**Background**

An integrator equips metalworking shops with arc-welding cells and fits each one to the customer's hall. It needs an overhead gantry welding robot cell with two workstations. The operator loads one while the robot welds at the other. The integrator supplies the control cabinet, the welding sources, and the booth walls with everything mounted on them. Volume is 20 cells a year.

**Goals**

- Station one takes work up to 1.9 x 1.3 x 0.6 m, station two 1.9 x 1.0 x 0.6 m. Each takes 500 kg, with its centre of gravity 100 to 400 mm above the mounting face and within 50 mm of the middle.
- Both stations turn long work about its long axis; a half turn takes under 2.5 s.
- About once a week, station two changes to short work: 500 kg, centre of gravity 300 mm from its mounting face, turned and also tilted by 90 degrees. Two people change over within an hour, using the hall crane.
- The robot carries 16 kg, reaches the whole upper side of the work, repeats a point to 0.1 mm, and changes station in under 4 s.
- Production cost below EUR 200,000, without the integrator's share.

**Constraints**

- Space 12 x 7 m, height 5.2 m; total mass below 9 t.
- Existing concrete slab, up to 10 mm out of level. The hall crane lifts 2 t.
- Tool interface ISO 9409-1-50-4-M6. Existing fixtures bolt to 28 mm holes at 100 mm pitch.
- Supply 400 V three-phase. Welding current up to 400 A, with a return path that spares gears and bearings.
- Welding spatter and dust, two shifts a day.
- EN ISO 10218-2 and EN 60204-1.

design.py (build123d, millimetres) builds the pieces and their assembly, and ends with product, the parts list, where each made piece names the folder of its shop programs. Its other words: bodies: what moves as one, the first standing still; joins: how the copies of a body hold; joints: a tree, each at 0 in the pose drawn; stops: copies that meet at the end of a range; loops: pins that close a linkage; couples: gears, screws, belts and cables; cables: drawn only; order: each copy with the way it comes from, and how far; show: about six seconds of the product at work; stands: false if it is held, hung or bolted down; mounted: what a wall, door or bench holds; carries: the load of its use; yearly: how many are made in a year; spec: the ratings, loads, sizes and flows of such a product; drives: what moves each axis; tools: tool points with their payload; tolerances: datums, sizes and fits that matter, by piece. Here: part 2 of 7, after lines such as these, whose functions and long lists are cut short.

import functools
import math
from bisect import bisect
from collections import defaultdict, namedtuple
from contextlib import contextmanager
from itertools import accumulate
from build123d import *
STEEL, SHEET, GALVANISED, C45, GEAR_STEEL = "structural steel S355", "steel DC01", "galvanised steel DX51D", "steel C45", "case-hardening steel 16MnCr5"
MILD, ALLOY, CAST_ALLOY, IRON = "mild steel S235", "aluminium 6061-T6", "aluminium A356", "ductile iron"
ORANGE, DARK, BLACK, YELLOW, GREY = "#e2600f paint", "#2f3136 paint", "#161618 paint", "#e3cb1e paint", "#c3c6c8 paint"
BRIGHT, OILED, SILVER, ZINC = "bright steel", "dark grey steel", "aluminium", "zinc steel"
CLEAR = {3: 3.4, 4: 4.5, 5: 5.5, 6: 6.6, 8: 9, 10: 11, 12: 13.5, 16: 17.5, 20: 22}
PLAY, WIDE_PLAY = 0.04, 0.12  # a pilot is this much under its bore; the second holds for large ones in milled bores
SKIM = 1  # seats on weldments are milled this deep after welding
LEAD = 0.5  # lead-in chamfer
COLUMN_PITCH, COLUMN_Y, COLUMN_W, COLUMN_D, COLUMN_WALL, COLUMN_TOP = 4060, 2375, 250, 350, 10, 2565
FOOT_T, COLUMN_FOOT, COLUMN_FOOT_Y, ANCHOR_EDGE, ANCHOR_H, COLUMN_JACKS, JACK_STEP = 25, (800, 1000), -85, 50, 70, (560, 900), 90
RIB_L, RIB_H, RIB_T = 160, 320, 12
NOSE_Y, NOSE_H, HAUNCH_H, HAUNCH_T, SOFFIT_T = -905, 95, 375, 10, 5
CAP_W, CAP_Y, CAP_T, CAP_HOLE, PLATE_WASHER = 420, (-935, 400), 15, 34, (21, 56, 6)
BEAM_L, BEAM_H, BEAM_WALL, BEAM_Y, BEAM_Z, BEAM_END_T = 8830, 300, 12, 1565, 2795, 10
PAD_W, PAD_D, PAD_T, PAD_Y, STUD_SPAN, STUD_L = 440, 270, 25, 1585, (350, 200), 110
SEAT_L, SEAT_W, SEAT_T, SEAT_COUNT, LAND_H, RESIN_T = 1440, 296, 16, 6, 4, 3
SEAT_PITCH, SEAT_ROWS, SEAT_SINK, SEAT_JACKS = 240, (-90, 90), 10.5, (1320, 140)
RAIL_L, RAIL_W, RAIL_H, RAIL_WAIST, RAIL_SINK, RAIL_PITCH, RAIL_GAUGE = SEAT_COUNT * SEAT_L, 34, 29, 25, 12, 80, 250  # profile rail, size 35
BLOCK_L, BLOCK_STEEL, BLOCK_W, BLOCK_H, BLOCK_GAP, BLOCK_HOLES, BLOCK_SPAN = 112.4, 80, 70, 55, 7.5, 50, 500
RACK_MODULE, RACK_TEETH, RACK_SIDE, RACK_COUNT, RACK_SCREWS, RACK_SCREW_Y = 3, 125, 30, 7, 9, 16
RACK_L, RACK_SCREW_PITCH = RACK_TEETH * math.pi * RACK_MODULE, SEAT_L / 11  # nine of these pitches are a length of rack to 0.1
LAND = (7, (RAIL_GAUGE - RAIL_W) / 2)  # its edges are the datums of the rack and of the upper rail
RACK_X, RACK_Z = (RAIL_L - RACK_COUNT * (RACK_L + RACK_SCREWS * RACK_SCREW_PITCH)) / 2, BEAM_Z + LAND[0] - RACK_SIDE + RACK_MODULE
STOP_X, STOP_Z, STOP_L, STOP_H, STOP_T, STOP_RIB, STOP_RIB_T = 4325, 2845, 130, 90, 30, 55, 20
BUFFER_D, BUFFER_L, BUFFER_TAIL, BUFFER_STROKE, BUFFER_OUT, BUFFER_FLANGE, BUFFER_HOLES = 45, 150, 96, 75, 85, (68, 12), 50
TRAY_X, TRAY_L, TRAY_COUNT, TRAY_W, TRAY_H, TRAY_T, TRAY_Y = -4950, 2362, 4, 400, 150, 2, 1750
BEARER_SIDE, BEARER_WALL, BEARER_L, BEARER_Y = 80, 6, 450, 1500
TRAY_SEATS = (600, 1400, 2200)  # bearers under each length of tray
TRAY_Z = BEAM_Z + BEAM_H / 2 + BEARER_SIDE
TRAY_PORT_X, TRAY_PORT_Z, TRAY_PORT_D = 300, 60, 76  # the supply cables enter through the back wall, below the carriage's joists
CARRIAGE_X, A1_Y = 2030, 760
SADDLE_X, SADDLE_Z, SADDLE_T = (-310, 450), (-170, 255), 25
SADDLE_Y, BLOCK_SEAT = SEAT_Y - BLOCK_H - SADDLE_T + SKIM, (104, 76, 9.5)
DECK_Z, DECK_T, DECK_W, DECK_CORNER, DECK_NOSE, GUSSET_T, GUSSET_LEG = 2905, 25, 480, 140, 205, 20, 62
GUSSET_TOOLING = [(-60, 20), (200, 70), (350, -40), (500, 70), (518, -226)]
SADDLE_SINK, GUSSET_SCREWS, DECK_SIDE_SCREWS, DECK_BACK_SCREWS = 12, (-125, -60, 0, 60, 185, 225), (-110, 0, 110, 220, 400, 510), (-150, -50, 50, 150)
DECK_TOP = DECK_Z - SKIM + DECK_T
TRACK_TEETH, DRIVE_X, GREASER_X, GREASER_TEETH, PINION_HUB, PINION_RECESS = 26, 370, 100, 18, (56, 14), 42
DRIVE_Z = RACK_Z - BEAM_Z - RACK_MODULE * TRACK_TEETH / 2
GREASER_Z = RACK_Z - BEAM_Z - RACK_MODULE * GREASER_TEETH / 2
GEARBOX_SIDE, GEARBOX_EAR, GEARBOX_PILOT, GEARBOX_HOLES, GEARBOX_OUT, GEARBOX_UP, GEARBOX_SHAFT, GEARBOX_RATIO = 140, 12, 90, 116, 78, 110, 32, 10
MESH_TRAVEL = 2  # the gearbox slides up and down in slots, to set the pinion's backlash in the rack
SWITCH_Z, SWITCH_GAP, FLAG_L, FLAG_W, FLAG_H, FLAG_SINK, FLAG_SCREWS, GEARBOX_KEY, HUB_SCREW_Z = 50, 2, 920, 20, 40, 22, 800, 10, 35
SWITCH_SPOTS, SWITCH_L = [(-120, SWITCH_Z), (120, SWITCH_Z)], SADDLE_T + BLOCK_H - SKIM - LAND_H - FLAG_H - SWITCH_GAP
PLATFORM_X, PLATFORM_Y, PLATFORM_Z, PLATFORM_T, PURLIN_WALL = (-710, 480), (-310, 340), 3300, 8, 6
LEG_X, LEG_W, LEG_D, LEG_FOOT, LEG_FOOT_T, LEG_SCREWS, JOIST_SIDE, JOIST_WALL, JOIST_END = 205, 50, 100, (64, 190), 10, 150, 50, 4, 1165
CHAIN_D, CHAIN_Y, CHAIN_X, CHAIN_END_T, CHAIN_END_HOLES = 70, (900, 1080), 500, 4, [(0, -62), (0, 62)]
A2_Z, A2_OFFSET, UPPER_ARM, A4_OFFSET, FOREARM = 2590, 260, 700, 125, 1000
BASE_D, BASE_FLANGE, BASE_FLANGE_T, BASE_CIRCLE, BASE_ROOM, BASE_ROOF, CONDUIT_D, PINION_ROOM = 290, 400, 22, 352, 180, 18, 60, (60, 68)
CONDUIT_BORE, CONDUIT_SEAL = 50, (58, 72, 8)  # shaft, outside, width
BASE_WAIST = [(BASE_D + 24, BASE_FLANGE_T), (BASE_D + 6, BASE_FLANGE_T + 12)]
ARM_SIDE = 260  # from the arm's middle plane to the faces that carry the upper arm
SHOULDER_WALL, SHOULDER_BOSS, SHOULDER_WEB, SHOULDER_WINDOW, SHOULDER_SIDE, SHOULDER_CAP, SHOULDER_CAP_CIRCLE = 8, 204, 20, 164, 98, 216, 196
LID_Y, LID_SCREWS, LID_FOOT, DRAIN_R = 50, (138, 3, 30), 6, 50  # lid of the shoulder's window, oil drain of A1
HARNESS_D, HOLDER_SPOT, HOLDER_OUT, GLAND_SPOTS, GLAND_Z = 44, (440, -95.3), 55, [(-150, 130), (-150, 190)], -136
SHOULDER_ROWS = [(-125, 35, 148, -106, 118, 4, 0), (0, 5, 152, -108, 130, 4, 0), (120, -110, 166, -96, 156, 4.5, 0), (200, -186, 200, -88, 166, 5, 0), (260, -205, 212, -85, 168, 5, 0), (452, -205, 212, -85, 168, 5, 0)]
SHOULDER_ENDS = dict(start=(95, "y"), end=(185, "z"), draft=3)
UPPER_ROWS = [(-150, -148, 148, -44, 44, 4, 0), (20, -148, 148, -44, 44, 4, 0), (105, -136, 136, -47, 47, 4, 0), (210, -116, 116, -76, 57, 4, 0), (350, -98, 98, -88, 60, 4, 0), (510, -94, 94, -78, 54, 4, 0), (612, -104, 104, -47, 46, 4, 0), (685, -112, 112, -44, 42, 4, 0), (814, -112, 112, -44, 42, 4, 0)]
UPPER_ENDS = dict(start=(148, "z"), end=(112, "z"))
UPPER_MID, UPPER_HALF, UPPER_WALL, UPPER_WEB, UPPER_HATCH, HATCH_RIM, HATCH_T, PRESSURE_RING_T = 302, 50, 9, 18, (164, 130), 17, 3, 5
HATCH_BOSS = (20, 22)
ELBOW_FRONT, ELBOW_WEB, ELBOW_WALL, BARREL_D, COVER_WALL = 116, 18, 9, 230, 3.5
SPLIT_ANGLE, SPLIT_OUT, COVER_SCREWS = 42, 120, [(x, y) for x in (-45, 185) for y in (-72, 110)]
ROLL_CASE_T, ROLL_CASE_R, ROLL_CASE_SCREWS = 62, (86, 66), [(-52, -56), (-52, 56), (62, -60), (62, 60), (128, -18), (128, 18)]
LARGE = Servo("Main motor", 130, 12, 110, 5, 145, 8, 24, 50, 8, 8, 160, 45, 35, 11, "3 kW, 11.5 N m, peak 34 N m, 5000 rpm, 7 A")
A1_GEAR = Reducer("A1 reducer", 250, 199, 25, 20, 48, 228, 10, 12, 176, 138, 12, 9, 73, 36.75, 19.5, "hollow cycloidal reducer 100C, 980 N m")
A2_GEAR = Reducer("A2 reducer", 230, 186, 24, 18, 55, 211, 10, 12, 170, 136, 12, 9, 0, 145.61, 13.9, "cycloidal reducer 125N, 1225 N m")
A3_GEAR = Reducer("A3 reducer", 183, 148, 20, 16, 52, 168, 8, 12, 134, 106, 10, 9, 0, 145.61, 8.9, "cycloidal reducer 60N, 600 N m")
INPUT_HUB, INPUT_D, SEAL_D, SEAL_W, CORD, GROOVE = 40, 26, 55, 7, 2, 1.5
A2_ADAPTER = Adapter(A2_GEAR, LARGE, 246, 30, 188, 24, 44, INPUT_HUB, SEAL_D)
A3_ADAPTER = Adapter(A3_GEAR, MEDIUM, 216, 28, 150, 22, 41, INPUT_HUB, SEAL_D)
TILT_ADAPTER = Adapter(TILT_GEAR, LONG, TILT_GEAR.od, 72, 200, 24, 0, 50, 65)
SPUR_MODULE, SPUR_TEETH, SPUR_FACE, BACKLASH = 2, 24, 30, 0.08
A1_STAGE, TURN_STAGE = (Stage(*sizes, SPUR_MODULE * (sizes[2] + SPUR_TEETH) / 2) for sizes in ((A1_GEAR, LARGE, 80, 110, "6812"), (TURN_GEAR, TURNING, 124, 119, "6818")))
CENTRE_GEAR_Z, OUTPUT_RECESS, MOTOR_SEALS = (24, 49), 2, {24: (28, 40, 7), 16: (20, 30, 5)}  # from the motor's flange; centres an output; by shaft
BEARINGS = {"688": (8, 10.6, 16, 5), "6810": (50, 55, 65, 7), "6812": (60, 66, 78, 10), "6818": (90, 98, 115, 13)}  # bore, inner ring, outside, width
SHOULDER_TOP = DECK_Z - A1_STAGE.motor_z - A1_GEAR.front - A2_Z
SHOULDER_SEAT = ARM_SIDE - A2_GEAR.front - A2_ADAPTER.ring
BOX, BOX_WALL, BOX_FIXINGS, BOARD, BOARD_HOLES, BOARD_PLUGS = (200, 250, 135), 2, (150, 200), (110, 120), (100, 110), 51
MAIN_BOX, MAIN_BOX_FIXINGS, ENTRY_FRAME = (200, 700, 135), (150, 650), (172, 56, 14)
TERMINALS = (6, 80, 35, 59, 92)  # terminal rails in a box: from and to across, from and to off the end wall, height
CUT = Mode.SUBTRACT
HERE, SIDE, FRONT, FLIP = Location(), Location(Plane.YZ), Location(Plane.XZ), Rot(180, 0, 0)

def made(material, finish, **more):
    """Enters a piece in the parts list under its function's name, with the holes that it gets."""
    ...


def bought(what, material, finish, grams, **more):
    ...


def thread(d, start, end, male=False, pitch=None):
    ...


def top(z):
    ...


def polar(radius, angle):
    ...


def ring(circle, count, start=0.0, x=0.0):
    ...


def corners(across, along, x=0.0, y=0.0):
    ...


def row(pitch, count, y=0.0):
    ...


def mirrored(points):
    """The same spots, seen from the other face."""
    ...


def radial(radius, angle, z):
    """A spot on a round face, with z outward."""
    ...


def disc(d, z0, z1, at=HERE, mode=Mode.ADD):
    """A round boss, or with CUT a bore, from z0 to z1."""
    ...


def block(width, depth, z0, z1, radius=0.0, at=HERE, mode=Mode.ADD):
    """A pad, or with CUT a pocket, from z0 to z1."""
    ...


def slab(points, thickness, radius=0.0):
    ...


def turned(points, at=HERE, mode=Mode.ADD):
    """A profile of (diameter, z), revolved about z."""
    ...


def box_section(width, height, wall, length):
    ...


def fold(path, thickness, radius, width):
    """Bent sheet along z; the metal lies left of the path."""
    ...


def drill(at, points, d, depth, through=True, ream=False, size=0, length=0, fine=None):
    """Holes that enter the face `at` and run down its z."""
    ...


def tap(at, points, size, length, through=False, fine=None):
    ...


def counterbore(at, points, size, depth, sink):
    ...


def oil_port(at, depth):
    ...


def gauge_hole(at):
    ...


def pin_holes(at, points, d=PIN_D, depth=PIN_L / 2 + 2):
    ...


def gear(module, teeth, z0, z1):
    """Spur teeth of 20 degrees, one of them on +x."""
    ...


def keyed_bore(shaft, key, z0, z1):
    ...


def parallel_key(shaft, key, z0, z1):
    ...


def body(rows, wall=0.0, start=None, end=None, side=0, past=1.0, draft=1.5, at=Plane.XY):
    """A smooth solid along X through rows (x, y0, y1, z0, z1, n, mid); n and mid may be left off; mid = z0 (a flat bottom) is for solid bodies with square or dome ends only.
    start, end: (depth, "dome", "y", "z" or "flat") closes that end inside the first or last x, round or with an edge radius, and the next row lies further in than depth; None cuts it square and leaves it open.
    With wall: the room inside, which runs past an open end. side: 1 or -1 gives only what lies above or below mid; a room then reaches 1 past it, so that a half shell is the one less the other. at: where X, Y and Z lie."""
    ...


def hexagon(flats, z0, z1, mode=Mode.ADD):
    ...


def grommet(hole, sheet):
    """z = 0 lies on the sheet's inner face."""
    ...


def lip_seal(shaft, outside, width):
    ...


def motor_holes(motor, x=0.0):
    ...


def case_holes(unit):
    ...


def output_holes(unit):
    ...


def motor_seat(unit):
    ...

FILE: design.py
@bought("rotary shaft seal 50 x 65 x 7", "rubber FKM", "black rubber", 18)
def make_tilt_shaft_seal():
    return lip_seal(TILT_ADAPTER.hub, TILT_ADAPTER.seal, SEAL_W)


@made(GEAR_STEEL, BRIGHT)
def make_motor_pinion():
    with BuildPart() as pinion:
        gear(SPUR_MODULE, SPUR_TEETH, 0, SPUR_FACE)
        keyed_bore(LARGE.shaft, LARGE.key, 0, SPUR_FACE)
    return pinion.part


# ---------------------------------------------------------------- terminal boxes: back on z = 0
BOX_PORTS = [(x, 75) for x in (-60, -22, 22, 60)]


def lid_screws(size):
    return corners(size[0] - 18, size[1] - 18)


def enclosure(size):
    width, height, depth = size
    block(width, height, 0, depth, 6)
    block(width - 2 * BOX_WALL, height - 2 * BOX_WALL, BOX_WALL, depth, 4, mode=CUT)
    for spot in lid_screws(size):
        block(15, 15, depth - 12, depth, 4, Pos(*spot))
    tap(top(depth), lid_screws(size), 5, 12, through=True)


def box_lid(size):
    with BuildPart() as lid:
        block(*size[:2], 0, BOX_WALL, 6)
        drill(top(BOX_WALL), lid_screws(size), CLEAR[5], BOX_WALL)
    return lid.part


def wiring_box(size, fixings):
    """Power terminals on -x, signals and 24 V on +x, with an earthed wall between them; a cable entry frame on each end."""
    x0, x1, near, far, height = TERMINALS
    end = size[1] / 2
    enclosure(size)
    for turn in (Rot(0, 0, 0), Rot(0, 0, 180)):
        for way in (-1, 1):
            block(x1 - x0, far - near, 0, height, at=turn * Pos(way * (x0 + x1) / 2, end - (near + far) / 2))
        block(BOX_WALL, end - BOARD[1] / 2 - 4, 0, size[2] - 10, at=turn * Pos(0, (end + BOARD[1] / 2 + 4) / 2))
        block(*ENTRY_FRAME[:2], end, end + ENTRY_FRAME[2], 6, turn * top(BOX_PORTS[0][1]) * FRONT)
        drill(turn * FRONT * top(end + ENTRY_FRAME[2]), BOX_PORTS, 34, ENTRY_FRAME[2] + BOX_WALL)
    drill(top(BOX_WALL), corners(*fixings), CLEAR[6], BOX_WALL)


@bought("steel terminal box 200 x 250 x 135, IP65, with terminal rails, partition, earth stud and two split cable entry frames", "steel", GREY, 3000)
def make_terminal_box():
    with BuildPart() as box:
        wiring_box(BOX, BOX_FIXINGS)
        for spot in corners(*BOARD_HOLES):
            disc(7, 0, 14, Pos(*spot))
        tap(top(14), corners(*BOARD_HOLES), 3, 8)
    return box.part


MAIN_SOCKETS = [(angle, y) for angle, count in ((180, 3), (0, 2)) for y, _ in row(170, count)]


@bought("steel terminal box 200 x 700 x 135, IP65, with terminal rails, partition, earth stud, two split cable entry frames and five keyed heavy-duty sockets of size 24B", "steel", GREY, 8500)
def make_connection_box():  # three sockets take the cabinet's motor cables, two its encoder, 24 V and safety cables
    with BuildPart() as box:
        wiring_box(MAIN_BOX, MAIN_BOX_FIXINGS)
        for angle, y in MAIN_SOCKETS:
            at = radial(MAIN_BOX[0] / 2, angle, BOX_PORTS[0][1]) * Pos(y, 0)
            block(140, 43, 0, 4, 4, at)
            block(112, 35, -20, 29, 3, at)
            block(104, 27, 12, 29, 2, at, CUT)
    return box.part


@bought("lid of terminal box 200 x 700", "steel", GREY, 2100)
def make_connection_box_lid():
    return box_lid(MAIN_BOX)


@bought("lid of terminal box 200 x 250", "steel", GREY, 700)
def make_terminal_box_lid():
    return box_lid(BOX)


@made("FR4", "green plastic")
def make_signal_board():  # 24 V for brakes and sensors
    with BuildPart() as board:
        block(*BOARD, 0, 1.6)
        drill(top(1.6), corners(*BOARD_HOLES), 3.2, 1.6)
    return board.part


# ---------------------------------------------------------------- columns
COLUMN_BOX = Pos(0, COLUMN_D / 2, 950) * Rot(0, 0, 180) * FRONT  # the cabinet's cables arrive here


def anchor_spots(foot):
    return corners(foot[0] - 2 * ANCHOR_EDGE, foot[1] - 2 * ANCHOR_EDGE)


def jack_spots(foot):
    """Beside the anchors of a positioner's foot; jack screws level it before it is grouted."""
    return corners(foot[0] - 2 * ANCHOR_EDGE, foot[1] - 2 * ANCHOR_EDGE - 2 * JACK_STEP)


@made(STEEL, DARK)
def make_column_foot():
    with BuildPart() as foot:
        block(*COLUMN_FOOT, 0, FOOT_T, 20)
        disc(100, 0, FOOT_T, Pos(0, -COLUMN_FOOT_Y), CUT)  # grout hole, vents the column
        drill(top(FOOT_T), anchor_spots(COLUMN_FOOT), CLEAR[20], FOOT_T)
        tap(top(FOOT_T), corners(*COLUMN_JACKS), 20, FOOT_T, through=True)  # jack screws plumb the column before it is grouted
    return foot.part


@made(STEEL, DARK)
def make_column():
    with BuildPart() as column:
        box_section(COLUMN_W, COLUMN_D, COLUMN_WALL, COLUMN_TOP - FOOT_T)
        tap(COLUMN_BOX, corners(*MAIN_BOX_FIXINGS), 6, COLUMN_WALL, through=True)
    return column.part


@made(STEEL, DARK)
def make_foot_rib():
    with BuildPart() as rib:
        slab([(0, 0), (RIB_L, 0), (RIB_L, 20), (20, RIB_H), (0, RIB_H)], RIB_T)
    return rib.part


@made(STEEL, DARK)
def make_column_haunch():
    back = COLUMN_D / 2 - 3 * COLUMN_WALL
    with BuildPart() as haunch:
        slab([(NOSE_Y, 0), (NOSE_Y, -NOSE_H), (-COLUMN_D / 2, -HAUNCH_H), (back, -HAUNCH_H), (back, 0)], HAUNCH_T)
    return haunch.part


@made(MILD, DARK)
def make_column_soffit():
    with BuildPart() as soffit:
        fold([(NOSE_Y + 8, 0), (NOSE_Y + 8, 6 - NOSE_H), (-COLUMN_D / 2 - 3, 10 - HAUNCH_H)], SOFFIT_T, 8, COLUMN_W)
    return soffit.part


@made(STEEL, DARK)
def make_column_cap():
    with BuildPart() as cap:
        block(CAP_W, CAP_Y[1] - CAP_Y[0], 0, CAP_T, 10, Pos(0, sum(CAP_Y) / 2))
        drill(top(CAP_T), corners(*STUD_SPAN, y=PAD_Y - COLUMN_Y), CAP_HOLE, CAP_T)  # the beam can be shifted 7 each way
    return cap.part


# ---------------------------------------------------------------- beam, rails, rack and tray
RAIL_HOLES = row(RAIL_PITCH, RAIL_L // RAIL_PITCH)
RACK_HOLES = [(RACK_L / 2 + x, y) for x, y in row(RACK_SCREW_PITCH, RACK_SCREWS, RACK_SCREW_Y)]
RACK_THREADS = row(RACK_SCREW_PITCH, round(SEAT_L / RACK_SCREW_PITCH), RACK_Z - BEAM_Z + RACK_SCREW_Y)
SEAT_SCREWS = [spot for y in SEAT_ROWS for spot in row(SEAT_PITCH, SEAT_L // SEAT_PITCH, y)]
BEARER_X = [TRAY_X + k * TRAY_L + seat for k in range(TRAY_COUNT) for seat in TRAY_SEATS]
TRAY_SCREWS = (-170, 170)
TRAY_PORTS = {way: Pos(way * TRAY_PORT_X, TRAY_Y + TRAY_W / 2, TRAY_Z + TRAY_PORT_Z) for way in (-1, 1)}


@made(STEEL, ORANGE)
def make_beam():  # two lengths, butt-welded over the middle column
    with BuildPart() as beam:
        box_section(BEAM_H, BEAM_H, BEAM_WALL, BEAM_L / 2)
        tap(Rot(0, -90, 0) * top(BEAM_H / 2), [(middle + x, y) for middle, _ in row(SEAT_L, SEAT_COUNT) if middle > 0 for x, y in SEAT_SCREWS], 10, BEAM_WALL, through=True)
    return beam.part


@made(STEEL, ORANGE)
def make_beam_end():
    with BuildPart() as end:
        block(BEAM_H - BEAM_WALL, BEAM_H - BEAM_WALL, 0, BEAM_END_T, 18)
        disc(20, 0, BEAM_END_T, mode=CUT)  # vent
    return end.part


@made(STEEL, GREY)
def make_beam_pad():
    with BuildPart() as pad:
        block(PAD_W, PAD_D, 0, PAD_T, 10)
        tap(top(PAD_T), corners(*STUD_SPAN), 20, PAD_T, through=True)
    return pad.part


@made(STEEL, ORANGE)
def make_rail_seat():  # no mill takes the whole beam, so the seats of both rails and the rack are milled on these plates
    with BuildPart() as plate:
        block(SEAT_L - 2, SEAT_W, -SEAT_T, 0)
        block(SEAT_L - 2, LAND[1] - LAND[0], 0, LAND_H, at=Pos(0, sum(LAND) / 2))
        for y in (-RAIL_GAUGE / 2, RAIL_GAUGE / 2):
            tap(HERE, row(RAIL_PITCH, SEAT_L // RAIL_PITCH, y), 8, SEAT_T, through=True)
        tap(HERE, RACK_THREADS, 8, SEAT_T, through=True)
        tap(top(LAND_H), row(FLAG_SCREWS, 2, SWITCH_Z), 8, SEAT_T + LAND_H, through=True)  # for lifting eyes, and for a switch flag
        for y, high in zip(SEAT_ROWS, (0, LAND_H)):
            counterbore(top(high), [spot for spot in SEAT_SCREWS if spot[1] == y], 10, SEAT_T + high, SEAT_SINK + high)
            tap(top(high), [spot for spot in corners(*SEAT_JACKS) if spot[1] * y > 0], 10, SEAT_T + high, through=True)
    return plate.part


@bought("pourable epoxy chocking compound", "epoxy resin", "#c8641e plastic", 1700)
def make_seat_resin():  # poured behind a seat once its jack screws have set it true to a laser line
    with BuildPart() as resin:
        with BuildSketch():
            Rectangle(SEAT_L - 2, BEAM_H - 4 * BEAM_WALL)
            with Locations(SEAT_SCREWS + corners(*SEAT_JACKS)):
                Circle(CLEAR[10] / 2, mode=CUT)
        extrude(amount=RESIN_T)
    return resin.part


RAIL_SET = f"profile rail size 35, butt-jointed to {RAIL_L}, with two preloaded carriages, 49.5 kN"


def rail_profile(length, play, mode=Mode.ADD):
    w, n, h = RAIL_W / 2 + play, RAIL_WAIST / 2 + play, RAIL_H
    half = [(w, 0), (w, 0.45 * h), (n, 0.58 * h), (n, 0.68 * h), (w, 0.8 * h), (w, h + play)]
    with BuildSketch(Plane.YZ) as profile:
        Polygon(*half, *[(-y, z) for y, z in half[::-1]], align=None)
    extrude(profile.sketch, amount=length / 2, both=True, mode=mode)


@bought(RAIL_SET, "bearing steel", "ground steel", 54000)
def make_rail():
    with BuildPart() as rail:
        rail_profile(RAIL_L, 0)
        with Locations([(x, y, RAIL_H) for x, y in RAIL_HOLES]):
            CounterBoreHole(4.5, 7, RAIL_SINK, RAIL_H)
    return rail.part


@bought(RAIL_SET, "bearing steel", "ground steel", 1450)
def make_guide_block():
    with BuildPart() as guide:
        block(BLOCK_STEEL, BLOCK_W, BLOCK_GAP, BLOCK_H)
        block(BLOCK_L, BLOCK_W - 2, BLOCK_GAP, BLOCK_H - 2.5)  # end caps with wipers
        rail_profile(BLOCK_L, 0.1, CUT)
        tap(top(BLOCK_H), corners(BLOCK_HOLES, BLOCK_HOLES), 8, 12)
    return guide.part


@made(C45, "blackened steel")
def make_rack():
    step, slope = math.pi * RACK_MODULE, math.tan(math.radians(20))
    half = (step / 2 - BACKLASH) / 2
    tooth = [(way * (half + y * slope), y) for way, y in ((-1, 1.25 * RACK_MODULE), (-1, -RACK_MODULE), (1, -RACK_MODULE), (1, 1.25 * RACK_MODULE))]
    teeth = [((k + 0.5) * step + x, y) for k in range(RACK_TEETH) for x, y in tooth]
    back, root = RACK_SIDE - RACK_MODULE, 1.25 * RACK_MODULE
    with BuildPart() as rack:
        slab([(0.2, back), (0.2, root), *teeth, (RACK_L - 0.2, root), (RACK_L - 0.2, back)], RACK_SIDE)
        drill(top(RACK_SIDE), RACK_HOLES, CLEAR[8], RACK_SIDE)  # their clearance sets the pitch at the joints
    return rack.part


@made(STEEL, ORANGE)
def make_end_stop():
    with BuildPart() as stop:
        block(STOP_L, STOP_H, 0, STOP_T, at=Pos(STOP_L / 2, 0))
        disc(BUFFER_D + 2, 0, STOP_T, Pos(BUFFER_OUT, 0), CUT)
        tap(top(STOP_T), corners(BUFFER_HOLES, BUFFER_HOLES, BUFFER_OUT), 8, STOP_T, through=True)
    return stop.part


@made(STEEL, ORANGE)
def make_stop_rib():
    with BuildPart() as rib:
        slab([(0, 0), (STOP_RIB, 0), (STOP_RIB, 15), (15, STOP_RIB), (0, STOP_RIB)], STOP_RIB_T)
    return rib.part


@bought("hydraulic emergency shock absorber, size 45, stroke 75, 2000 J, with square flange", "steel", "blackened steel", 2100)
def make_buffer():
    front = BUFFER_L - BUFFER_STROKE - 20
    with BuildPart() as buffer:
        turned([(0, -BUFFER_TAIL), (BUFFER_D, -BUFFER_TAIL), (BUFFER_D, front), (14, front), (14, front + BUFFER_STROKE), (35, front + BUFFER_STROKE), (35, BUFFER_L - 2), (31, BUFFER_L), (0, BUFFER_L)])
        block(BUFFER_FLANGE[0], BUFFER_FLANGE[0], 0, BUFFER_FLANGE[1], 6)
        drill(top(BUFFER_FLANGE[1]), corners(BUFFER_HOLES, BUFFER_HOLES), CLEAR[8], BUFFER_FLANGE[1])
    return buffer.part


@made(STEEL, GREY)
def make_tray_bearer():
    with BuildPart() as bearer:
        box_section(BEARER_SIDE, BEARER_SIDE, BEARER_WALL, BEARER_L)
        tap(FRONT * top(BEARER_SIDE / 2), [(0, TRAY_Y - BEARER_Y + y) for y in TRAY_SCREWS], 6, BEARER_WALL, through=True)
    return bearer.part


@made(GALVANISED, ZINC)
def make_tray():
    with BuildPart() as tray:
        fold([(-TRAY_W / 2, TRAY_H), (-TRAY_W / 2, 0), (TRAY_W / 2, 0), (TRAY_W / 2, TRAY_H)], TRAY_T, 3, TRAY_L - 1)
        drill(FRONT, [(y, seat) for y in TRAY_SCREWS for seat in TRAY_SEATS], 7, TRAY_T)
        drill(FRONT, [(A1_Y + y + v - TRAY_Y, (x - TRAY_X) % TRAY_L) for x, y in zip((-CHAIN_X, CHAIN_X), CHAIN_Y) for _, v in CHAIN_END_HOLES], 7, TRAY_T)
        drill(SIDE * top(TRAY_W / 2), [(TRAY_PORT_Z, (port.position.X - TRAY_X) % TRAY_L) for port in TRAY_PORTS.values()], TRAY_PORT_D, TRAY_T)
    return tray.part


@bought("open grommet for a hole of 76 in sheet of 2", "rubber", "black rubber", 18)
def make_tray_grommet():
    return grommet(TRAY_PORT_D, TRAY_T)


@bought("end bracket of a closed energy chain, 70 high, with strain relief", "steel", "blackened steel", 700)
def make_chain_end():  # the chain leaves toward +x
    with BuildPart() as bracket:
        block(80, 100, 0, CHAIN_END_T + CHAIN_D, at=Pos(20, 0))
        block(80, 100 - 2 * CHAIN_END_T, CHAIN_END_T, CHAIN_END_T + CHAIN_D, at=Pos(20, 0), mode=CUT)
        block(40, 144, 0, CHAIN_END_T, 6)
        drill(top(CHAIN_END_T), CHAIN_END_HOLES, CLEAR[6], CHAIN_END_T)
    return bracket.part


# ---------------------------------------------------------------- carriage
BLOCK_SPOTS = corners(BLOCK_SPAN, RAIL_GAUGE)
BLOCK_SCREWS = [hole for spot in BLOCK_SPOTS for hole in corners(BLOCK_HOLES, BLOCK_HOLES, *spot)]
GEARBOX_SCREWS = corners(GEARBOX_HOLES, GEARBOX_HOLES)
SHAFT_OUT = SADDLE_T + BLOCK_H - SKIM - 2 - PINION_HUB[1]  # from the gearbox's flange to the end washer, which is sunk in the pinion
DECK_L = SADDLE_Y - A1_Y
FRAME_SCREWS = [(x, z) for x, _ in row(DECK_W + GUSSET_T, 2) for z in GUSSET_SCREWS] + [(x, DECK_TOP - DECK_T / 2 - BEAM_Z) for x in DECK_BACK_SCREWS]
BASE_SCREWS, BASE_PINS = ring(BASE_CIRCLE, 6, 30) + ring(BASE_CIRCLE, 2, 60) + ring(BASE_CIRCLE, 2, 120), ring(BASE_CIRCLE, 2, 45)


def mesh_slots(points, width, depth):
    with BuildSketch() as slots:
        with Locations(points):
            SlotCenterToCenter(MESH_TRAVEL, width, rotation=90)
    extrude(slots.sketch, amount=depth, mode=CUT)


@made(STEEL, ORANGE)
def make_saddle():  # saddle, deck and gussets are milled singly and screwed together: a weldment would be too tall for the mill
    with BuildPart() as saddle:
        block(SADDLE_X[1] - SADDLE_X[0], SADDLE_Z[1] - SADDLE_Z[0], 0, SADDLE_T, 20, Pos(sum(SADDLE_X) / 2, sum(SADDLE_Z) / 2))
        mesh_slots([(DRIVE_X, DRIVE_Z)], GEARBOX_PILOT, SADDLE_T)
        for spot in BLOCK_SPOTS:
            block(*BLOCK_SEAT[:2], 0, SKIM, BLOCK_SEAT[2], Pos(*spot), CUT)
        drill(top(SADDLE_T), BLOCK_SCREWS, CLEAR[8], SADDLE_T)
        counterbore(FLIP, mirrored(FRAME_SCREWS), 10, SADDLE_T, SADDLE_SINK)
        tap(Pos(DRIVE_X, DRIVE_Z, SADDLE_T), GEARBOX_SCREWS, 10, SADDLE_T, through=True)
        tap(top(SADDLE_T), [(GREASER_X, GREASER_Z)], 10, SADDLE_T, through=True)
        tap(top(SADDLE_T), SWITCH_SPOTS, 12, SADDLE_T, through=True, fine=1)
    return saddle.part


@made(STEEL, ORANGE)
def make_deck():
    half = [(DECK_W / 2, DECK_L), (DECK_W / 2, -DECK_CORNER), (130, -DECK_NOSE)]
    with BuildPart() as deck:
        slab([*half, *[(-x, y) for x, y in half[::-1]]], DECK_T)
        disc(BASE_FLANGE + 3, 0, SKIM, mode=CUT)
        block(222, 140, 0, DECK_T, 12, Pos(-62, 0), CUT)  # the motor of A1 passes here when the whole arm is lifted in
        block(200, 190, 0, DECK_T, 12, Pos(-25, 0), CUT)  # and here its plugs, the harness and the oil filler
        block(320, 220, 0, DECK_T, 40, Pos(0, 370), CUT)
        drill(top(DECK_T), BASE_SCREWS, CLEAR[16], DECK_T)
        pin_holes(top(SKIM) * FLIP, mirrored(BASE_PINS))
        tap(top(DECK_T), corners(2 * LEG_X, LEG_SCREWS), 10, DECK_T, through=True)
        tap(radial(DECK_L, 90, DECK_T / 2), [(x, 0) for x in DECK_BACK_SCREWS], 10, 20)
        for angle, way in ((0, 1), (180, -1)):
            tap(radial(DECK_W / 2, angle, DECK_T / 2), [(way * y, 0) for y in DECK_SIDE_SCREWS], 10, 18)
    return deck.part


@made(STEEL, ORANGE)
def make_deck_gusset():  # its leg takes the arm's moment down to the lower guide block
    high, low = (BEAM_Z + z - DECK_TOP + inset for z, inset in ((SADDLE_Z[1], -10), (SADDLE_Z[0], 15)))
    knees = [(160, -DECK_T), (DECK_L - GUSSET_LEG, -118)]
    with BuildPart() as gusset:
        with BuildSketch() as outline:
            Polygon((-DECK_CORNER, -DECK_T), *knees, (DECK_L - GUSSET_LEG, low), (DECK_L, low), (DECK_L, high), (200, high), (-DECK_CORNER, 30), align=None)
            fillet([outline.vertices().sort_by_distance((*knee, 0))[0] for knee in knees], 20)
        extrude(amount=GUSSET_T)
        drill(top(GUSSET_T), [(y, -DECK_T / 2) for y in DECK_SIDE_SCREWS], CLEAR[10], GUSSET_T)
        drill(top(GUSSET_T), GUSSET_TOOLING, 8, GUSSET_T)
        tap(radial(DECK_L, 0, GUSSET_T / 2), [(BEAM_Z + z - DECK_TOP, 0) for z in GUSSET_SCREWS], 10, 20)
    return gusset.part


GEARBOX = "low-backlash hypoid gearbox 10 to 1, 160 N m, slotted flange"

@bought(GEARBOX, "aluminium", DARK, 7000)
def make_track_gearbox():  # flange on z = 0, output toward -z, motor on +y
    upright = top(GEARBOX_OUT) * Rot(-90, 0, 0)
    with BuildPart() as case:
        block(GEARBOX_SIDE, GEARBOX_SIDE, 0, GEARBOX_EAR, 12)
        disc(GEARBOX_PILOT - PLAY, -12, 0)
        turned([(0, 0), (126, 0), (126, 130), (110, 142), (0, 142)])
        disc(90, 0, GEARBOX_UP, upright)
        block(LARGE.flange, LARGE.flange, GEARBOX_UP - 22, GEARBOX_UP, 10, upright)
        disc(LARGE.pilot, GEARBOX_UP - 6, GEARBOX_UP, upright, CUT)
        disc(INPUT_HUB + 0.1, 0, GEARBOX_UP, upright, CUT)
        disc(44.1, -12, 120, mode=CUT)
        disc(9, -50, 0, upright * top(GEARBOX_UP - HUB_SCREW_Z) * SIDE, CUT)  # the key reaches the hub's set screw
        mesh_slots(GEARBOX_SCREWS, CLEAR[10], GEARBOX_EAR)
        tap(upright * top(GEARBOX_UP), motor_holes(LARGE), 8, 22, through=True)
    return case.part


@bought(GEARBOX, "alloy steel", BRIGHT, 2200)
def make_track_gearbox_output():
    with BuildPart() as shaft:
        disc(44, SPUR_FACE - SHAFT_OUT, 119.8)
        disc(GEARBOX_SHAFT, LEAD - SHAFT_OUT, 0)
        parallel_key(GEARBOX_SHAFT, GEARBOX_KEY, 2 - SHAFT_OUT, SPUR_FACE - SHAFT_OUT)
        tap(top(-SHAFT_OUT) * FLIP, [(0, 0)], 10, 26)
    return shaft.part


@bought(GEARBOX, "alloy steel", BRIGHT, 600)
def make_track_gearbox_input():
    with BuildPart() as hub:
        disc(INPUT_HUB, LARGE.reach - SPUR_FACE, GEARBOX_UP - 23)
        keyed_bore(LARGE.shaft, LARGE.key, LARGE.reach - SPUR_FACE, LARGE.reach)
        tap(top(HUB_SCREW_Z) * Rot(0, -90, 0) * top(INPUT_HUB / 2), [(0, 0)], 6, 9, through=True)
    return hub.part


@made(GEAR_STEEL, BRIGHT)
def make_track_pinion():
    hub, length = PINION_HUB
    with BuildPart() as pinion:
        gear(RACK_MODULE, TRACK_TEETH, length, length + SPUR_FACE)
        disc(hub, 0, length)
        disc(PINION_RECESS, SPUR_FACE, length + SPUR_FACE, mode=CUT)
        keyed_bore(GEARBOX_SHAFT, GEARBOX_KEY, 0, SPUR_FACE)
    return pinion.part


GREASER = "felt lubricating pinion, module 3, 18 teeth, on its hollow axle"


@bought(GREASER, "steel", BRIGHT, 90, threads=[thread(10, (0, 0, 0), (0, 0, -11), True)])
def make_greaser_axle():
    with BuildPart() as axle:
        turned([(0, -11), (10, -11), (10, 0), (20, 0), (20, 24), (12, 24), (12, 50), (18, 50), (18, 52), (0, 52)])
    return axle.part


@bought(GREASER, "felt", "#a02020 plastic", 30)
def make_felt_pinion():
    with BuildPart() as pinion:
        gear(RACK_MODULE, GREASER_TEETH, 24.2, 49.8)
        disc(12.1, 24, 50, mode=CUT)
    return pinion.part


@bought("grease cartridge 125 ml", "PP", "#d8d8d0 plastic", 200, threads=[thread(10, (0, 0, 0), (0, 0, -11), True)])
def make_grease_cartridge():
    with BuildPart() as cartridge:
        turned([(0, -11), (10, -11), (10, 0), (20, 0), (20, 6), (66, 18), (66, 62), (56, 68), (0, 68)])
    return cartridge.part


@bought("inductive limit switch M12 x 1, range 4, 24 V, with lock nut and plug", "brass", "chrome", 40, threads=[thread(12, (0, 0, 0), (0, 0, -SWITCH_L), True, 1)])
def make_limit_switch():
    with BuildPart() as switch:
        disc(12, -SWITCH_L, 25)
        hexagon(17, 0, 4)
    return switch.part


@made(STEEL, ORANGE)
def make_switch_flag():  # starts 700 or more ahead of the buffer; over it the safety controller brakes a carriage that is too fast
    with BuildPart() as flag:
        block(FLAG_L, FLAG_W, 0, FLAG_H)
        counterbore(top(FLAG_H), row(FLAG_SCREWS, 2), 8, FLAG_H, FLAG_SINK)
    return flag.part


# ---------------------------------------------------------------- platform and welding gear; x and y from the axis A1
JOIST_Z = PLATFORM_Z - 1.5 * JOIST_SIDE
LEG_L = PLATFORM_Z - 2 * JOIST_SIDE - DECK_TOP - LEG_FOOT_T
PURLIN_Y = (PLATFORM_Y[0] + 35, PLATFORM_Y[1] - 35)
PLATFORM_SCREWS = (PLATFORM_X[0] + 30, -370, 10, PLATFORM_X[1] - 30)
FEEDER_SPOTS, FEEDER_HOLES, DRIVE_SPOT, JUNCTION_SPOT = [(-550, -150, 0), (395, -110, 90)], (250, 110), (-175, -150), (190, -130)
HARNESS_HOLE, SOCKET_CIRCLE, SOCKET_H, SOCKET_FLANGE, BOOM_D, BOOM_WALL, BOOM_BEND = (60, 130), 72, 75, 12, 25, 4, 60
HARNESS_HOLE_D, SOCKET_D, SOCKET_SCREW_Z = 110, 45, (32, 62)
FEEDER_OUTLET, PARKING_SPOT = (70, 196), (430, 190)
HOSE_CREST, HOSE_BIGHT, LOOP_CRESTS, HOSE_BEND, HOSE_WRAP, INNER_BALANCER = (-555, -260, 630), (-690, -420, 400), [(700, -60, 850), (1010, -650, 745)], 200, 50, 350
HANGER_BORE, HANGER_D, HANGER_L, HANGER_EYE, LOOP_D, SADDLE_STRAP_D = 76, 88, 60, 10, 50, 64
Boom = namedtuple("Boom", "spot heading mast bend arm")
LEFT_BOOM, CROSS_BOOM = Boom((-470, -20), -131, 990, 69, 870), Boom((-450, 80), -7, 985, 79, 1150)
RIGHT_BOOM, WIRE_MAST = Boom((350, 90), -47, 1060, 81, 1010), Boom((120, 230), 0, 170, 14, 800)


@made(STEEL, DARK)
def make_leg_foot():
    with BuildPart() as foot:
        block(*LEG_FOOT, 0, LEG_FOOT_T, 6)
        drill(top(LEG_FOOT_T), [(0, -LEG_SCREWS / 2), (0, 0), (0, LEG_SCREWS / 2)], CLEAR[10], LEG_FOOT_T)
    return foot.part


@made(STEEL, DARK)
def make_platform_leg():
    with BuildPart() as leg:
        box_section(LEG_W, LEG_D, JOIST_WALL, LEG_L)
    return leg.part


@made(STEEL, DARK)
def make_platform_joist():  # its tail reaches over the tray and tows a cable chain
    with BuildPart() as joist:
        box_section(JOIST_SIDE, JOIST_SIDE, JOIST_WALL, JOIST_END - PLATFORM_Y[0])
        drill(FRONT * top(JOIST_SIDE / 2), [(0, y + v - PLATFORM_Y[0]) for y in CHAIN_Y for _, v in CHAIN_END_HOLES], CLEAR[6], JOIST_SIDE)
    return joist.part


@made(STEEL, DARK)
def make_platform_purlin():
    with BuildPart() as purlin:
        box_section(JOIST_SIDE, JOIST_SIDE, PURLIN_WALL, PLATFORM_X[1] - PLATFORM_X[0])
        tap(FRONT * top(JOIST_SIDE / 2), [(0, x - PLATFORM_X[0]) for x in PLATFORM_SCREWS], 6, PURLIN_WALL, through=True)
    return purlin.part


@made(ALLOY, SILVER)
def make_platform():
    face = top(PLATFORM_T)
    with BuildPart() as platform:
        block(PLATFORM_X[1] - PLATFORM_X[0], PLATFORM_Y[1] - PLATFORM_Y[0], 0, PLATFORM_T, 10, Pos(sum(PLATFORM_X) / 2, sum(PLATFORM_Y) / 2))
        disc(HARNESS_HOLE_D, 0, PLATFORM_T, Pos(*HARNESS_HOLE), CUT)
        drill(face, [(x, y) for x in PLATFORM_SCREWS for y in PURLIN_Y], CLEAR[6], PLATFORM_T)
        for x, y, turn in [*FEEDER_SPOTS, (*DRIVE_SPOT, 0)]:
            tap(face * Pos(x, y) * Rot(0, 0, turn), corners(*FEEDER_HOLES), 6, PLATFORM_T, through=True)
        tap(face, corners(*BOX_FIXINGS, *JUNCTION_SPOT), 6, PLATFORM_T, through=True)
        for spot in (LEFT_BOOM.spot, CROSS_BOOM.spot, RIGHT_BOOM.spot, WIRE_MAST.spot, PARKING_SPOT):
            drill(face * Pos(*spot), ring(SOCKET_CIRCLE, 3, 60), CLEAR[6], PLATFORM_T)
    return platform.part


@bought("open grommet for a hole of 110 in plate of 8", "rubber", "black rubber", 45)
def make_platform_grommet():
    return grommet(HARNESS_HOLE_D, PLATFORM_T)


def feeder_foot():
    block(FEEDER_HOLES[0] + 20, FEEDER_HOLES[1] + 30, 0, 8, 8)  # insulating sole
    drill(top(8), corners(*FEEDER_HOLES), CLEAR[6], 8)


@bought("robot wire feeder, four rolls, 42 V 180 W, with gas valve and wire end sensor", "PA6", "#1c1c1e plastic", 7000)
def make_wire_feeder():
    with BuildPart() as feeder:
        block(224, 140, 8, 180, 14)
        fillet(feeder.edges().group_by(Axis.Z)[-1], 12)
        feeder_foot()
        block(150, 100, 70, 73, 10, top(100) * FRONT)  # door over the rolls
        disc(50, -128, 128, top(110) * SIDE)  # hose connectors
        disc(50, 100, FEEDER_OUTLET[1], Pos(FEEDER_OUTLET[0], 0))
    return feeder.part


@bought("wire buffer with unreeling drive, 42 V 90 W", "aluminium", "#8d949c paint", 6000)
def make_wire_buffer():
    with BuildPart() as unit:
        block(224, 140, 8, 185, 10)
        feeder_foot()
        disc(150, -45, 45, Pos(15, 0, 205) * FRONT)
        disc(90, -60, 60, Pos(-62, 0, 205) * FRONT)
        disc(24, -122, 122, top(110) * SIDE)
    return unit.part


@made(ALLOY, SILVER)
def make_boom_socket():
    foot = SOCKET_CIRCLE + 16
    with BuildPart() as socket:
        turned([(0, 0), (foot, 0), (foot, SOCKET_FLANGE), (SOCKET_D, SOCKET_FLANGE), (SOCKET_D, SOCKET_H - 1), (SOCKET_D - 2, SOCKET_H), (0, SOCKET_H)])
        disc(BOOM_D + 0.5, 0, SOCKET_H, mode=CUT)
        drill(top(SOCKET_FLANGE), ring(SOCKET_CIRCLE, 3, 60), CLEAR[6], SOCKET_FLANGE)
        tap(SIDE * top(SOCKET_D / 2), [(0, z) for z in SOCKET_SCREW_Z], 8, 12, through=True)
    return socket.part


@bought("water-cooled robot tungsten torch 400 A with its parking pin", "aluminium", "#3a3c40 paint", 1900)
def make_parked_torch():
    with BuildPart() as torch:
        turned([(0, 0), (BOOM_D, 0), (BOOM_D, 120), (64, 130), (64, 250), (46, 265), (46, 400), (28, 420), (28, 500), (20, 505), (20, 545), (12, 560), (0, 560)])
        disc(50, 0, 50, top(170) * SIDE)
    return torch.part


def boom_point(boom, along):
    """A point of the leaning arm, as (x, z) from the boom's foot."""
    up, out = polar(1, boom.bend)
    return BOOM_BEND * (1 - up) + along * out, boom.mast + BOOM_BEND * out + along * up


def bent_tube(boom):
    with BuildPart() as tube:
        with BuildLine(Plane.XZ):
            Line((0, 0), (0, boom.mast))
            RadiusArc((0, boom.mast), boom_point(boom, 0), BOOM_BEND)
            Line(boom_point(boom, 0), boom_point(boom, boom.arm))
        with BuildSketch():
            Circle(BOOM_D / 2)
            Circle(BOOM_D / 2 - BOOM_WALL, mode=CUT)
        sweep()
    return tube.part


@made(STEEL, ZINC)
def make_left_boom():
    return bent_tube(LEFT_BOOM)


@made(STEEL, ZINC)
def make_cross_boom():
    return bent_tube(CROSS_BOOM)


@made(STEEL, ZINC)
def make_right_boom():
    return bent_tube(RIGHT_BOOM)


@made(STEEL, ZINC)
def make_wire_mast():
    return bent_tube(WIRE_MAST)


@bought("ribbed plug for tube 25 x 4", "LDPE", "black plastic", 2)
def make_tube_plug():
    bore = BOOM_D - 2 * BOOM_WALL
    with BuildPart() as plug:
        turned([(0, -12), (bore - 1, -12), (bore + 0.04, -11), (bore + 0.04, 0), (BOOM_D, 0), (BOOM_D - 2, 3), (0, 3)])
    return plug.part


def balancer(d, drop, bend):
    """A spring balancer under its tube clip; the tube runs along x, rising as the boom does."""
    tube = Rot(0, bend, 0)
    with BuildPart() as unit:
        disc(d, -d / 6, d / 6, top(-drop) * Rot(0, 0, 45) * FRONT)
        fillet(unit.edges().filter_by(GeomType.CIRCLE), d / 10)
        disc(d / 4, -d / 5, d / 5, top(-drop) * Rot(0, 0, 45) * FRONT)
        disc(10, -drop - d / 2 - 30, 0)
        disc(BOOM_D + 10, -10, 10, tube)
        disc(BOOM_D, -20, 20, tube, CUT)
    return unit.part


@bought("spring balancer 3 to 6 kg with tube clip", "aluminium", "#d9d9d6 paint", 1900)
def make_large_balancer():
    return balancer(190, 195, RIGHT_BOOM.bend)


@bought("spring balancer 2 to 3 kg with tube clip", "aluminium", "#d9d9d6 paint", 700)
def make_torch_balancer():
    return balancer(110, 175, LEFT_BOOM.bend)


@bought("spring balancer 1 to 2 kg with tube clip", "aluminium", "#8d949c paint", 400)
def make_small_balancer():
    return balancer(60, 120, CROSS_BOOM.bend)


def cord_eye(z):
    """A lug on top of a ring of radius z, for a balancer's cord."""
    block(6, 16, z - 3, z + HANGER_EYE + 6)
    disc(3, -4, 4, top(z + HANGER_EYE) * SIDE, CUT)


@bought("hose hanger with eye, for a bundle of 76", "PA6", "#e3b81e plastic", 70)
def make_hose_hanger():
    with BuildPart() as hanger:
        turned([(HANGER_BORE, 5 - HANGER_L / 2), (HANGER_D, -HANGER_L / 2), (HANGER_D, HANGER_L / 2), (HANGER_BORE, HANGER_L / 2 - 5)], SIDE)
        cord_eye(HANGER_D / 2)
    return hanger.part


@bought("hose saddle with strap and eye, bend radius 200", "PA6", "#a81c24 plastic", 450)
def make_hose_saddle():
    bed = HOSE_BEND - LOOP_D / 2 - 1
    with BuildPart() as saddle:
        with BuildSketch(Plane(top(-HOSE_BEND) * Rot(0, -HOSE_WRAP, 0) * SIDE)):
            with Locations((0, bed - 15)):
                RectangleRounded(56, 30, 6)
        revolve(axis=Axis((0, 0, -HOSE_BEND), (0, 1, 0)), revolution_arc=2 * HOSE_WRAP)
        turned([(LOOP_D, -12), (SADDLE_STRAP_D, -12), (SADDLE_STRAP_D, 12), (LOOP_D, 12)], SIDE)
        cord_eye(SADDLE_STRAP_D / 2)
    return saddle.part


# ---------------------------------------------------------------- arm: base and shoulder
BASE_FILLER, BASE_LEVEL = FLIP * Pos(-58, 0), radial(BASE_D / 2 + 3, 90, 42)


def seat(d, z0, z1, at=HERE):
    """A bore from z1 down to z0 with a lead-in at its mouth."""
    turned([(0, z0), (d, z0), (d, z1 - LEAD), (d + 2 * LEAD, z1), (0, z1)], at, CUT)


@made(IRON, BLACK)
def make_base():  # z = 0 on the deck, the reducer's seat at the far end
    high = A1_STAGE.motor_z
    with BuildPart() as base:
        turned([(CONDUIT_D, 0), (BASE_FLANGE, 0), (BASE_FLANGE - 1, BASE_FLANGE_T), *BASE_WAIST, (BASE_D, high), (BASE_ROOM, high), (BASE_ROOM - 4, BASE_ROOF), (CONDUIT_D, BASE_ROOF)])
        seat(A1_GEAR.pilot, high - A1_GEAR.back - 2, high)
        seat(LARGE.pilot, -LARGE.spigot - 1, 0, FLIP * Pos(A1_STAGE.span, 0))
        disc(PINION_ROOM[0], 0, PINION_ROOM[1], Pos(A1_STAGE.span, 0), CUT)
        tap(FLIP, BASE_SCREWS, 16, BASE_FLANGE_T, through=True)
        pin_holes(FLIP, BASE_PINS)
        oil_port(BASE_FILLER, BASE_ROOF + 1)
        oil_port(BASE_LEVEL, (BASE_D - BASE_ROOM) / 2 + 7)
        gauge_hole(radial(BASE_D / 2 + 1, 180, high - 15))
        for x, y in motor_holes(LARGE, A1_STAGE.span):
            tap(FLIP, [(x, y)], 8, BASE_ROOF if x < A1_STAGE.span else BASE_FLANGE_T, through=True)
        tap(top(high), case_holes(A1_GEAR), A1_GEAR.screw, 20)
    return base.part


@bought("rotary shaft seal 58 x 72 x 8", "rubber NBR", "black rubber", 22)
def make_conduit_seal():
    return lip_seal(*CONDUIT_SEAL)


@made(ALLOY, SILVER)
def make_harness_tube():  # shields the harness in the bore of A1, carries the centre gear and closes the gear room
    length, tight, d = A1_STAGE.motor_z + A1_GEAR.front + SHOULDER_WEB - 4, CONDUIT_D + 0.09, CONDUIT_SEAL[0]
    bore, end = BEARINGS[A1_STAGE.bearing][0], CENTRE_GEAR_Z[0] + BEARINGS[A1_STAGE.bearing][3] + 1
    with BuildPart() as tube:
        turned([(CONDUIT_BORE, -3), (CONDUIT_BORE + 4, -5), (CONDUIT_D + 8, -5), (CONDUIT_D + 8, 0), (tight, 0), (tight, BASE_ROOF), (bore - 0.01, BASE_ROOF + 1), (bore - 0.01, end),
                (d, end + 2), (d, length - 3), (d - 2, length), (CONDUIT_BORE + 3, length), (CONDUIT_BORE, length - 2)])
    return tube.part


SHOULDER_AXIS = Pos(A2_OFFSET, 0)  # the shoulder is drawn with z along A2 and y along A1
SHOULDER_UP, SEAL_FLOOR = Rot(-90, 0, 0), SHOULDER_TOP - CONDUIT_SEAL[2] - 1
SHOULDER_DRAIN = SHOULDER_UP * top(SHOULDER_TOP - SHOULDER_WEB) * FLIP * Pos(0, DRAIN_R)


@functools.cache
def shoulder_skin(stock=0):
    with BuildPart() as skin:
        add(body(SHOULDER_ROWS, **SHOULDER_ENDS))
        turned([(0, 100), (SHOULDER_BOSS, 100), (SHOULDER_BOSS - 4, SHOULDER_TOP + 6), (SHOULDER_BOSS - 4.5, SHOULDER_TOP + 14), (0, SHOULDER_TOP + 14)], SHOULDER_UP)
        turned([(0, -SHOULDER_SIDE - stock), (SHOULDER_CAP - stock / 8, -SHOULDER_SIDE - stock), (SHOULDER_CAP + 8, -28), (A2_ADAPTER.od + 14, 60), (A2_ADAPTER.od - stock / 8, SHOULDER_SEAT + stock), (0, SHOULDER_SEAT + stock)], SHOULDER_AXIS)
    return skin.part


@functools.cache
def shoulder_room():
    with BuildPart() as room:
        add(body(SHOULDER_ROWS, SHOULDER_WALL, **SHOULDER_ENDS))
        disc(SHOULDER_BOSS - 10, SHOULDER_TOP - SHOULDER_WEB, 250, SHOULDER_UP, CUT)
        disc(A2_ADAPTER.od, SHOULDER_SEAT - 28, 250, SHOULDER_AXIS, CUT)
        disc(SHOULDER_CAP - 16, 8 - SHOULDER_SIDE, 0, SHOULDER_AXIS)
        for spot in ring(SHOULDER_CAP_CIRCLE, 4, 45):
            disc(18, -SHOULDER_SIDE, 20 - SHOULDER_SIDE, SHOULDER_AXIS * Pos(*spot), CUT)
        disc(SHOULDER_WINDOW, -130, SHOULDER_TOP - SHOULDER_WEB, SHOULDER_UP)  # the harness leaves here, and the key reaches the screws of A1
    return room.part


@made(IRON, ORANGE)
def make_shoulder():
    with BuildPart() as shoulder:
        add(shoulder_skin())
        add(shoulder_room(), mode=CUT)
        disc(SHOULDER_BOSS + 4, SHOULDER_TOP + 6, SHOULDER_TOP + 30, SHOULDER_UP, CUT)
        seat(A1_GEAR.boss, SHOULDER_TOP, SHOULDER_TOP + 6, SHOULDER_UP)
        seat(CONDUIT_SEAL[1], SEAL_FLOOR, SHOULDER_TOP, SHOULDER_UP)
        disc(CONDUIT_D + 4, 100, SHOULDER_TOP, SHOULDER_UP, CUT)
        seat(A2_ADAPTER.spigot, 100, SHOULDER_SEAT, SHOULDER_AXIS)
        disc(SHOULDER_CAP - 40, -SHOULDER_SIDE, 0, SHOULDER_AXIS, CUT)
        drill(SHOULDER_UP * top(SHOULDER_TOP) * Rot(0, 0, 180), output_holes(A1_GEAR), CLEAR[A1_GEAR.out_screw], SHOULDER_WEB)
        tap(SHOULDER_AXIS * top(SHOULDER_SEAT), case_holes(A2_GEAR), A2_GEAR.screw, 28, through=True)
        tap(SHOULDER_AXIS * FLIP * top(SHOULDER_SIDE), ring(SHOULDER_CAP_CIRCLE, 4, 45), 5, 12)
        tap(SHOULDER_UP * top(SHOULDER_TOP - SHOULDER_WEB) * FLIP, mirrored(ring(*LID_SCREWS)), 5, 12)
        oil_port(SHOULDER_DRAIN, SHOULDER_WEB + 1)
        gauge_hole(SHOULDER_UP * radial(SHOULDER_BOSS / 2 - 1, 90, SHOULDER_TOP - 2))
    return shoulder.part


@made("PA12", ORANGE)
def make_shoulder_cap():
    d = SHOULDER_CAP - 36
    with BuildPart() as cap:
        disc(d, 0, 48)
        fillet(cap.edges().sort_by(Axis.Z)[-1], 34)
        offset(amount=-3, openings=cap.faces().sort_by(Axis.Z)[0])
        turned([(d - 2, 0), (SHOULDER_CAP, 0), (SHOULDER_CAP - 2, 4), (d - 2, 4)])
        drill(top(4), ring(SHOULDER_CAP_CIRCLE, 4, 45), 5.8, 4)
    return cap.part


@made("PA12", "#161618 plastic")
def make_shoulder_lid():  # keeps spatter out of the shoulder and grips the harness conduit
    d, web = SHOULDER_WINDOW - 3, SHOULDER_TOP - SHOULDER_WEB
    with BuildPart() as lid:
        disc(d, -130, LID_Y, SHOULDER_UP)
        add(body(SHOULDER_ROWS, **SHOULDER_ENDS), mode=Mode.INTERSECT)
        disc(d - 2 * COVER_WALL, -130, LID_Y - COVER_WALL, SHOULDER_UP, CUT)
        disc(INLET_D, 0, LID_Y, SHOULDER_UP, CUT)
        for spot in ring(*LID_SCREWS):
            disc(16, LID_Y, web, SHOULDER_UP * Pos(*spot))
            disc(10.5, 0, web - LID_FOOT, SHOULDER_UP * Pos(*spot), CUT)
        drill(SHOULDER_UP * top(web), ring(*LID_SCREWS), 5.8, LID_FOOT)
    return lid.part


def adapter_bore(adapter):
    """(diameter, z) of the bores for reducer, seal and motor."""
    unit, motor, back = adapter.gear, adapter.motor, -adapter.ring - adapter.spigot_l
    seal, lip = adapter.seal, back + motor.reach - SPUR_FACE - 2
    return [(unit.pilot + 3, 0), (unit.pilot, -3), (unit.pilot, -unit.back - 1), (seal + 1, -unit.back - 1), (seal, -unit.back - 2), (seal, lip), (seal - 8, lip),
            (seal - 8, back + motor.spigot + 1), (motor.pilot, back + motor.spigot + 1), (motor.pilot, back + LEAD), (motor.pilot + 2 * LEAD, back)]


def adapter_outside(adapter):
    spigot, back = adapter.spigot - WIDE_PLAY, -adapter.ring - adapter.spigot_l
    skirt = [(adapter.gear.od + 3, z) for z in (adapter.skirt, 0) if adapter.skirt]  # keeps spatter off the reducer
    return [(spigot - 2, back), (spigot, back + 1), (spigot, -adapter.ring), (adapter.od, -adapter.ring), (adapter.od, adapter.skirt - 1), (adapter.od - 2, adapter.skirt), *skirt]


def adapter_ports(adapter):
    """Filler and drain; they open behind the reducer."""
    return [radial(adapter.od / 2, angle, max(-adapter.gear.back, 8.5 - adapter.ring)) for angle in (90, 270)]


def motor_adapter(adapter):
    """Centres a reducer, on z = 0, and its motor on each other and in the link."""
    with BuildPart() as flange:
        turned(adapter_bore(adapter) + adapter_outside(adapter))
        drill(HERE, case_holes(adapter.gear), CLEAR[adapter.gear.screw], adapter.ring)
        tap(top(motor_seat(adapter.gear)) * FLIP, motor_holes(adapter.motor), adapter.motor.screw, 2 * adapter.motor.screw + 1)
        for port in adapter_ports(adapter):
            oil_port(port, (adapter.od - adapter.gear.pilot) / 2 + 6)
        for angle in (0, 180) * bool(adapter.skirt):
            gauge_hole(radial(adapter.od / 2, angle, -8))
    return flange.part


@made(ALLOY, ORANGE)
def make_shoulder_adapter():
    return motor_adapter(A2_ADAPTER)


@made(ALLOY, ORANGE)
def make_elbow_adapter():
    return motor_adapter(A3_ADAPTER)


# ---------------------------------------------------------------- upper arm: A2 at the origin, z away from the shoulder
UPPER_HUBS = [(Pos(0, 0), A2_GEAR, UPPER_HATCH[0]), (Pos(UPPER_ARM, 0), A3_GEAR, UPPER_HATCH[1])]
UPPER_SEAT = ARM_SIDE - UPPER_MID
HARNESS_HOLDER = Pos(*HOLDER_SPOT) * FRONT


@functools.cache
def upper_arm_skin(stock=0):
    with BuildPart() as skin:
        add(body(UPPER_ROWS, **UPPER_ENDS))
        for at, unit, hatch in UPPER_HUBS:
            rim = hatch + 2 * HATCH_RIM
            turned([(0, -UPPER_HALF - stock), (rim - stock / 5, -UPPER_HALF - stock), (rim + 10, 0), (rim - stock / 5, UPPER_HALF + stock), (0, UPPER_HALF + stock)], at)
    return skin.part


@functools.cache
def upper_arm_room():
    with BuildPart() as room:
        add(body(UPPER_ROWS, UPPER_WALL, **UPPER_ENDS))
        for at, unit, hatch in UPPER_HUBS:
            disc(hatch + 2 * HATCH_RIM - 4, -UPPER_HALF, UPPER_SEAT + UPPER_WEB + 2, at, CUT)
            disc(hatch + 2 * (HATCH_RIM - UPPER_WALL), 0, UPPER_HALF - UPPER_WALL, at)  # the hatch's rim is cored to the wall, with a boss for each screw
            for spot in ring(hatch + HATCH_RIM, 4, 45):
                disc(HATCH_BOSS[0], UPPER_HALF - HATCH_BOSS[1], UPPER_HALF, at * Pos(*spot), CUT)
        disc(26, -21, 0, HARNESS_HOLDER, CUT)
    return room.part


@made(CAST_ALLOY, ORANGE)
def make_upper_arm():
    with BuildPart() as arm:
        add(upper_arm_skin())
        add(upper_arm_room(), mode=CUT)
        for at, unit, hatch in UPPER_HUBS:
            disc(hatch, UPPER_SEAT + UPPER_WEB, UPPER_HALF, at, CUT)
            seat(unit.boss, -UPPER_SEAT, UPPER_HALF, at * FLIP)
            drill(at * top(UPPER_SEAT) * Rot(0, 180, 0), output_holes(unit), CLEAR[unit.out_screw], UPPER_WEB)
            tap(at * top(UPPER_HALF), ring(hatch + HATCH_RIM, 4, 45), 5, 12)
        tap(HARNESS_HOLDER, [(0, 0)], 10, 21, through=True)
        for x, angle in ((UPPER_ROWS[0][0], 180), (UPPER_ROWS[-1][0], 0)):
            gauge_hole(radial(abs(x), angle, 0))
    return arm.part


@bought("hinged swivel holder for a corrugated conduit of 44, with stud M10", "PA6", "black plastic", 110, threads=[thread(10, (0, 0, 0), (0, 0, -18), True)])
def make_harness_holder():
    with BuildPart() as holder:
        turned([(0, -18), (10, -18), (10, 0), (20, 0), (20, HOLDER_OUT), (0, HOLDER_OUT)])
        disc(HARNESS_D + 18, -12, 12, top(HOLDER_OUT) * SIDE)
        disc(HARNESS_D + 2, -12, 12, top(HOLDER_OUT) * SIDE, CUT)
    return holder.part


def pressure_ring(unit, hatch):
    """Lets the screws of a reducer be tightened fully on light alloy."""
    with BuildPart() as plate:
        disc(hatch - 3, 0, PRESSURE_RING_T)
        disc(2 * unit.out_circle - hatch - 6, 0, PRESSURE_RING_T, mode=CUT)
        drill(top(PRESSURE_RING_T), output_holes(unit), CLEAR[unit.out_screw], PRESSURE_RING_T)
    return plate.part


@made(STEEL, "blackened steel")
def make_shoulder_pressure_ring():
    return pressure_ring(*UPPER_HUBS[0][1:])


@made(STEEL, "blackened steel")
def make_elbow_pressure_ring():
    return pressure_ring(*UPPER_HUBS[1][1:])


def hatch_cover(hatch):
    with BuildPart() as cover:
        disc(hatch + 2 * HATCH_RIM - 2, 0, HATCH_T)
        drill(top(HATCH_T), ring(hatch + HATCH_RIM, 4, 45), CLEAR[5], HATCH_T)
    return cover.part


@made("aluminium 5052-H32", ORANGE)
def make_shoulder_hatch():
    return hatch_cover(UPPER_HATCH[0])


@made("aluminium 5052-H32", BLACK)
def make_elbow_hatch():
    return hatch_cover(UPPER_HATCH[1])


# ---------------------------------------------------------------- elbow: z along A3, x along the forearm
SPLIT = Rot(0, 0, -SPLIT_ANGLE) * Location(Plane((-SPLIT_OUT, 0, 0), (0, 1, 0), (-1, 0, 0)))  # joint face, z into the cover
ROLL_FACE_AT = Pos(ELBOW_FRONT, A4_OFFSET) * SIDE
ELBOW_INLET, INLET_D = Pos(-215, 0) * Rot(90, 0, 0), 56  # inner face of the spout's end wall, z outward
ROLL_WINDOW = (142, 86, 47)  # length, width, middle
ROLL_PORTS = [radial(ROLL_CASE_R[0], angle, 18) for angle in (90, 270)]
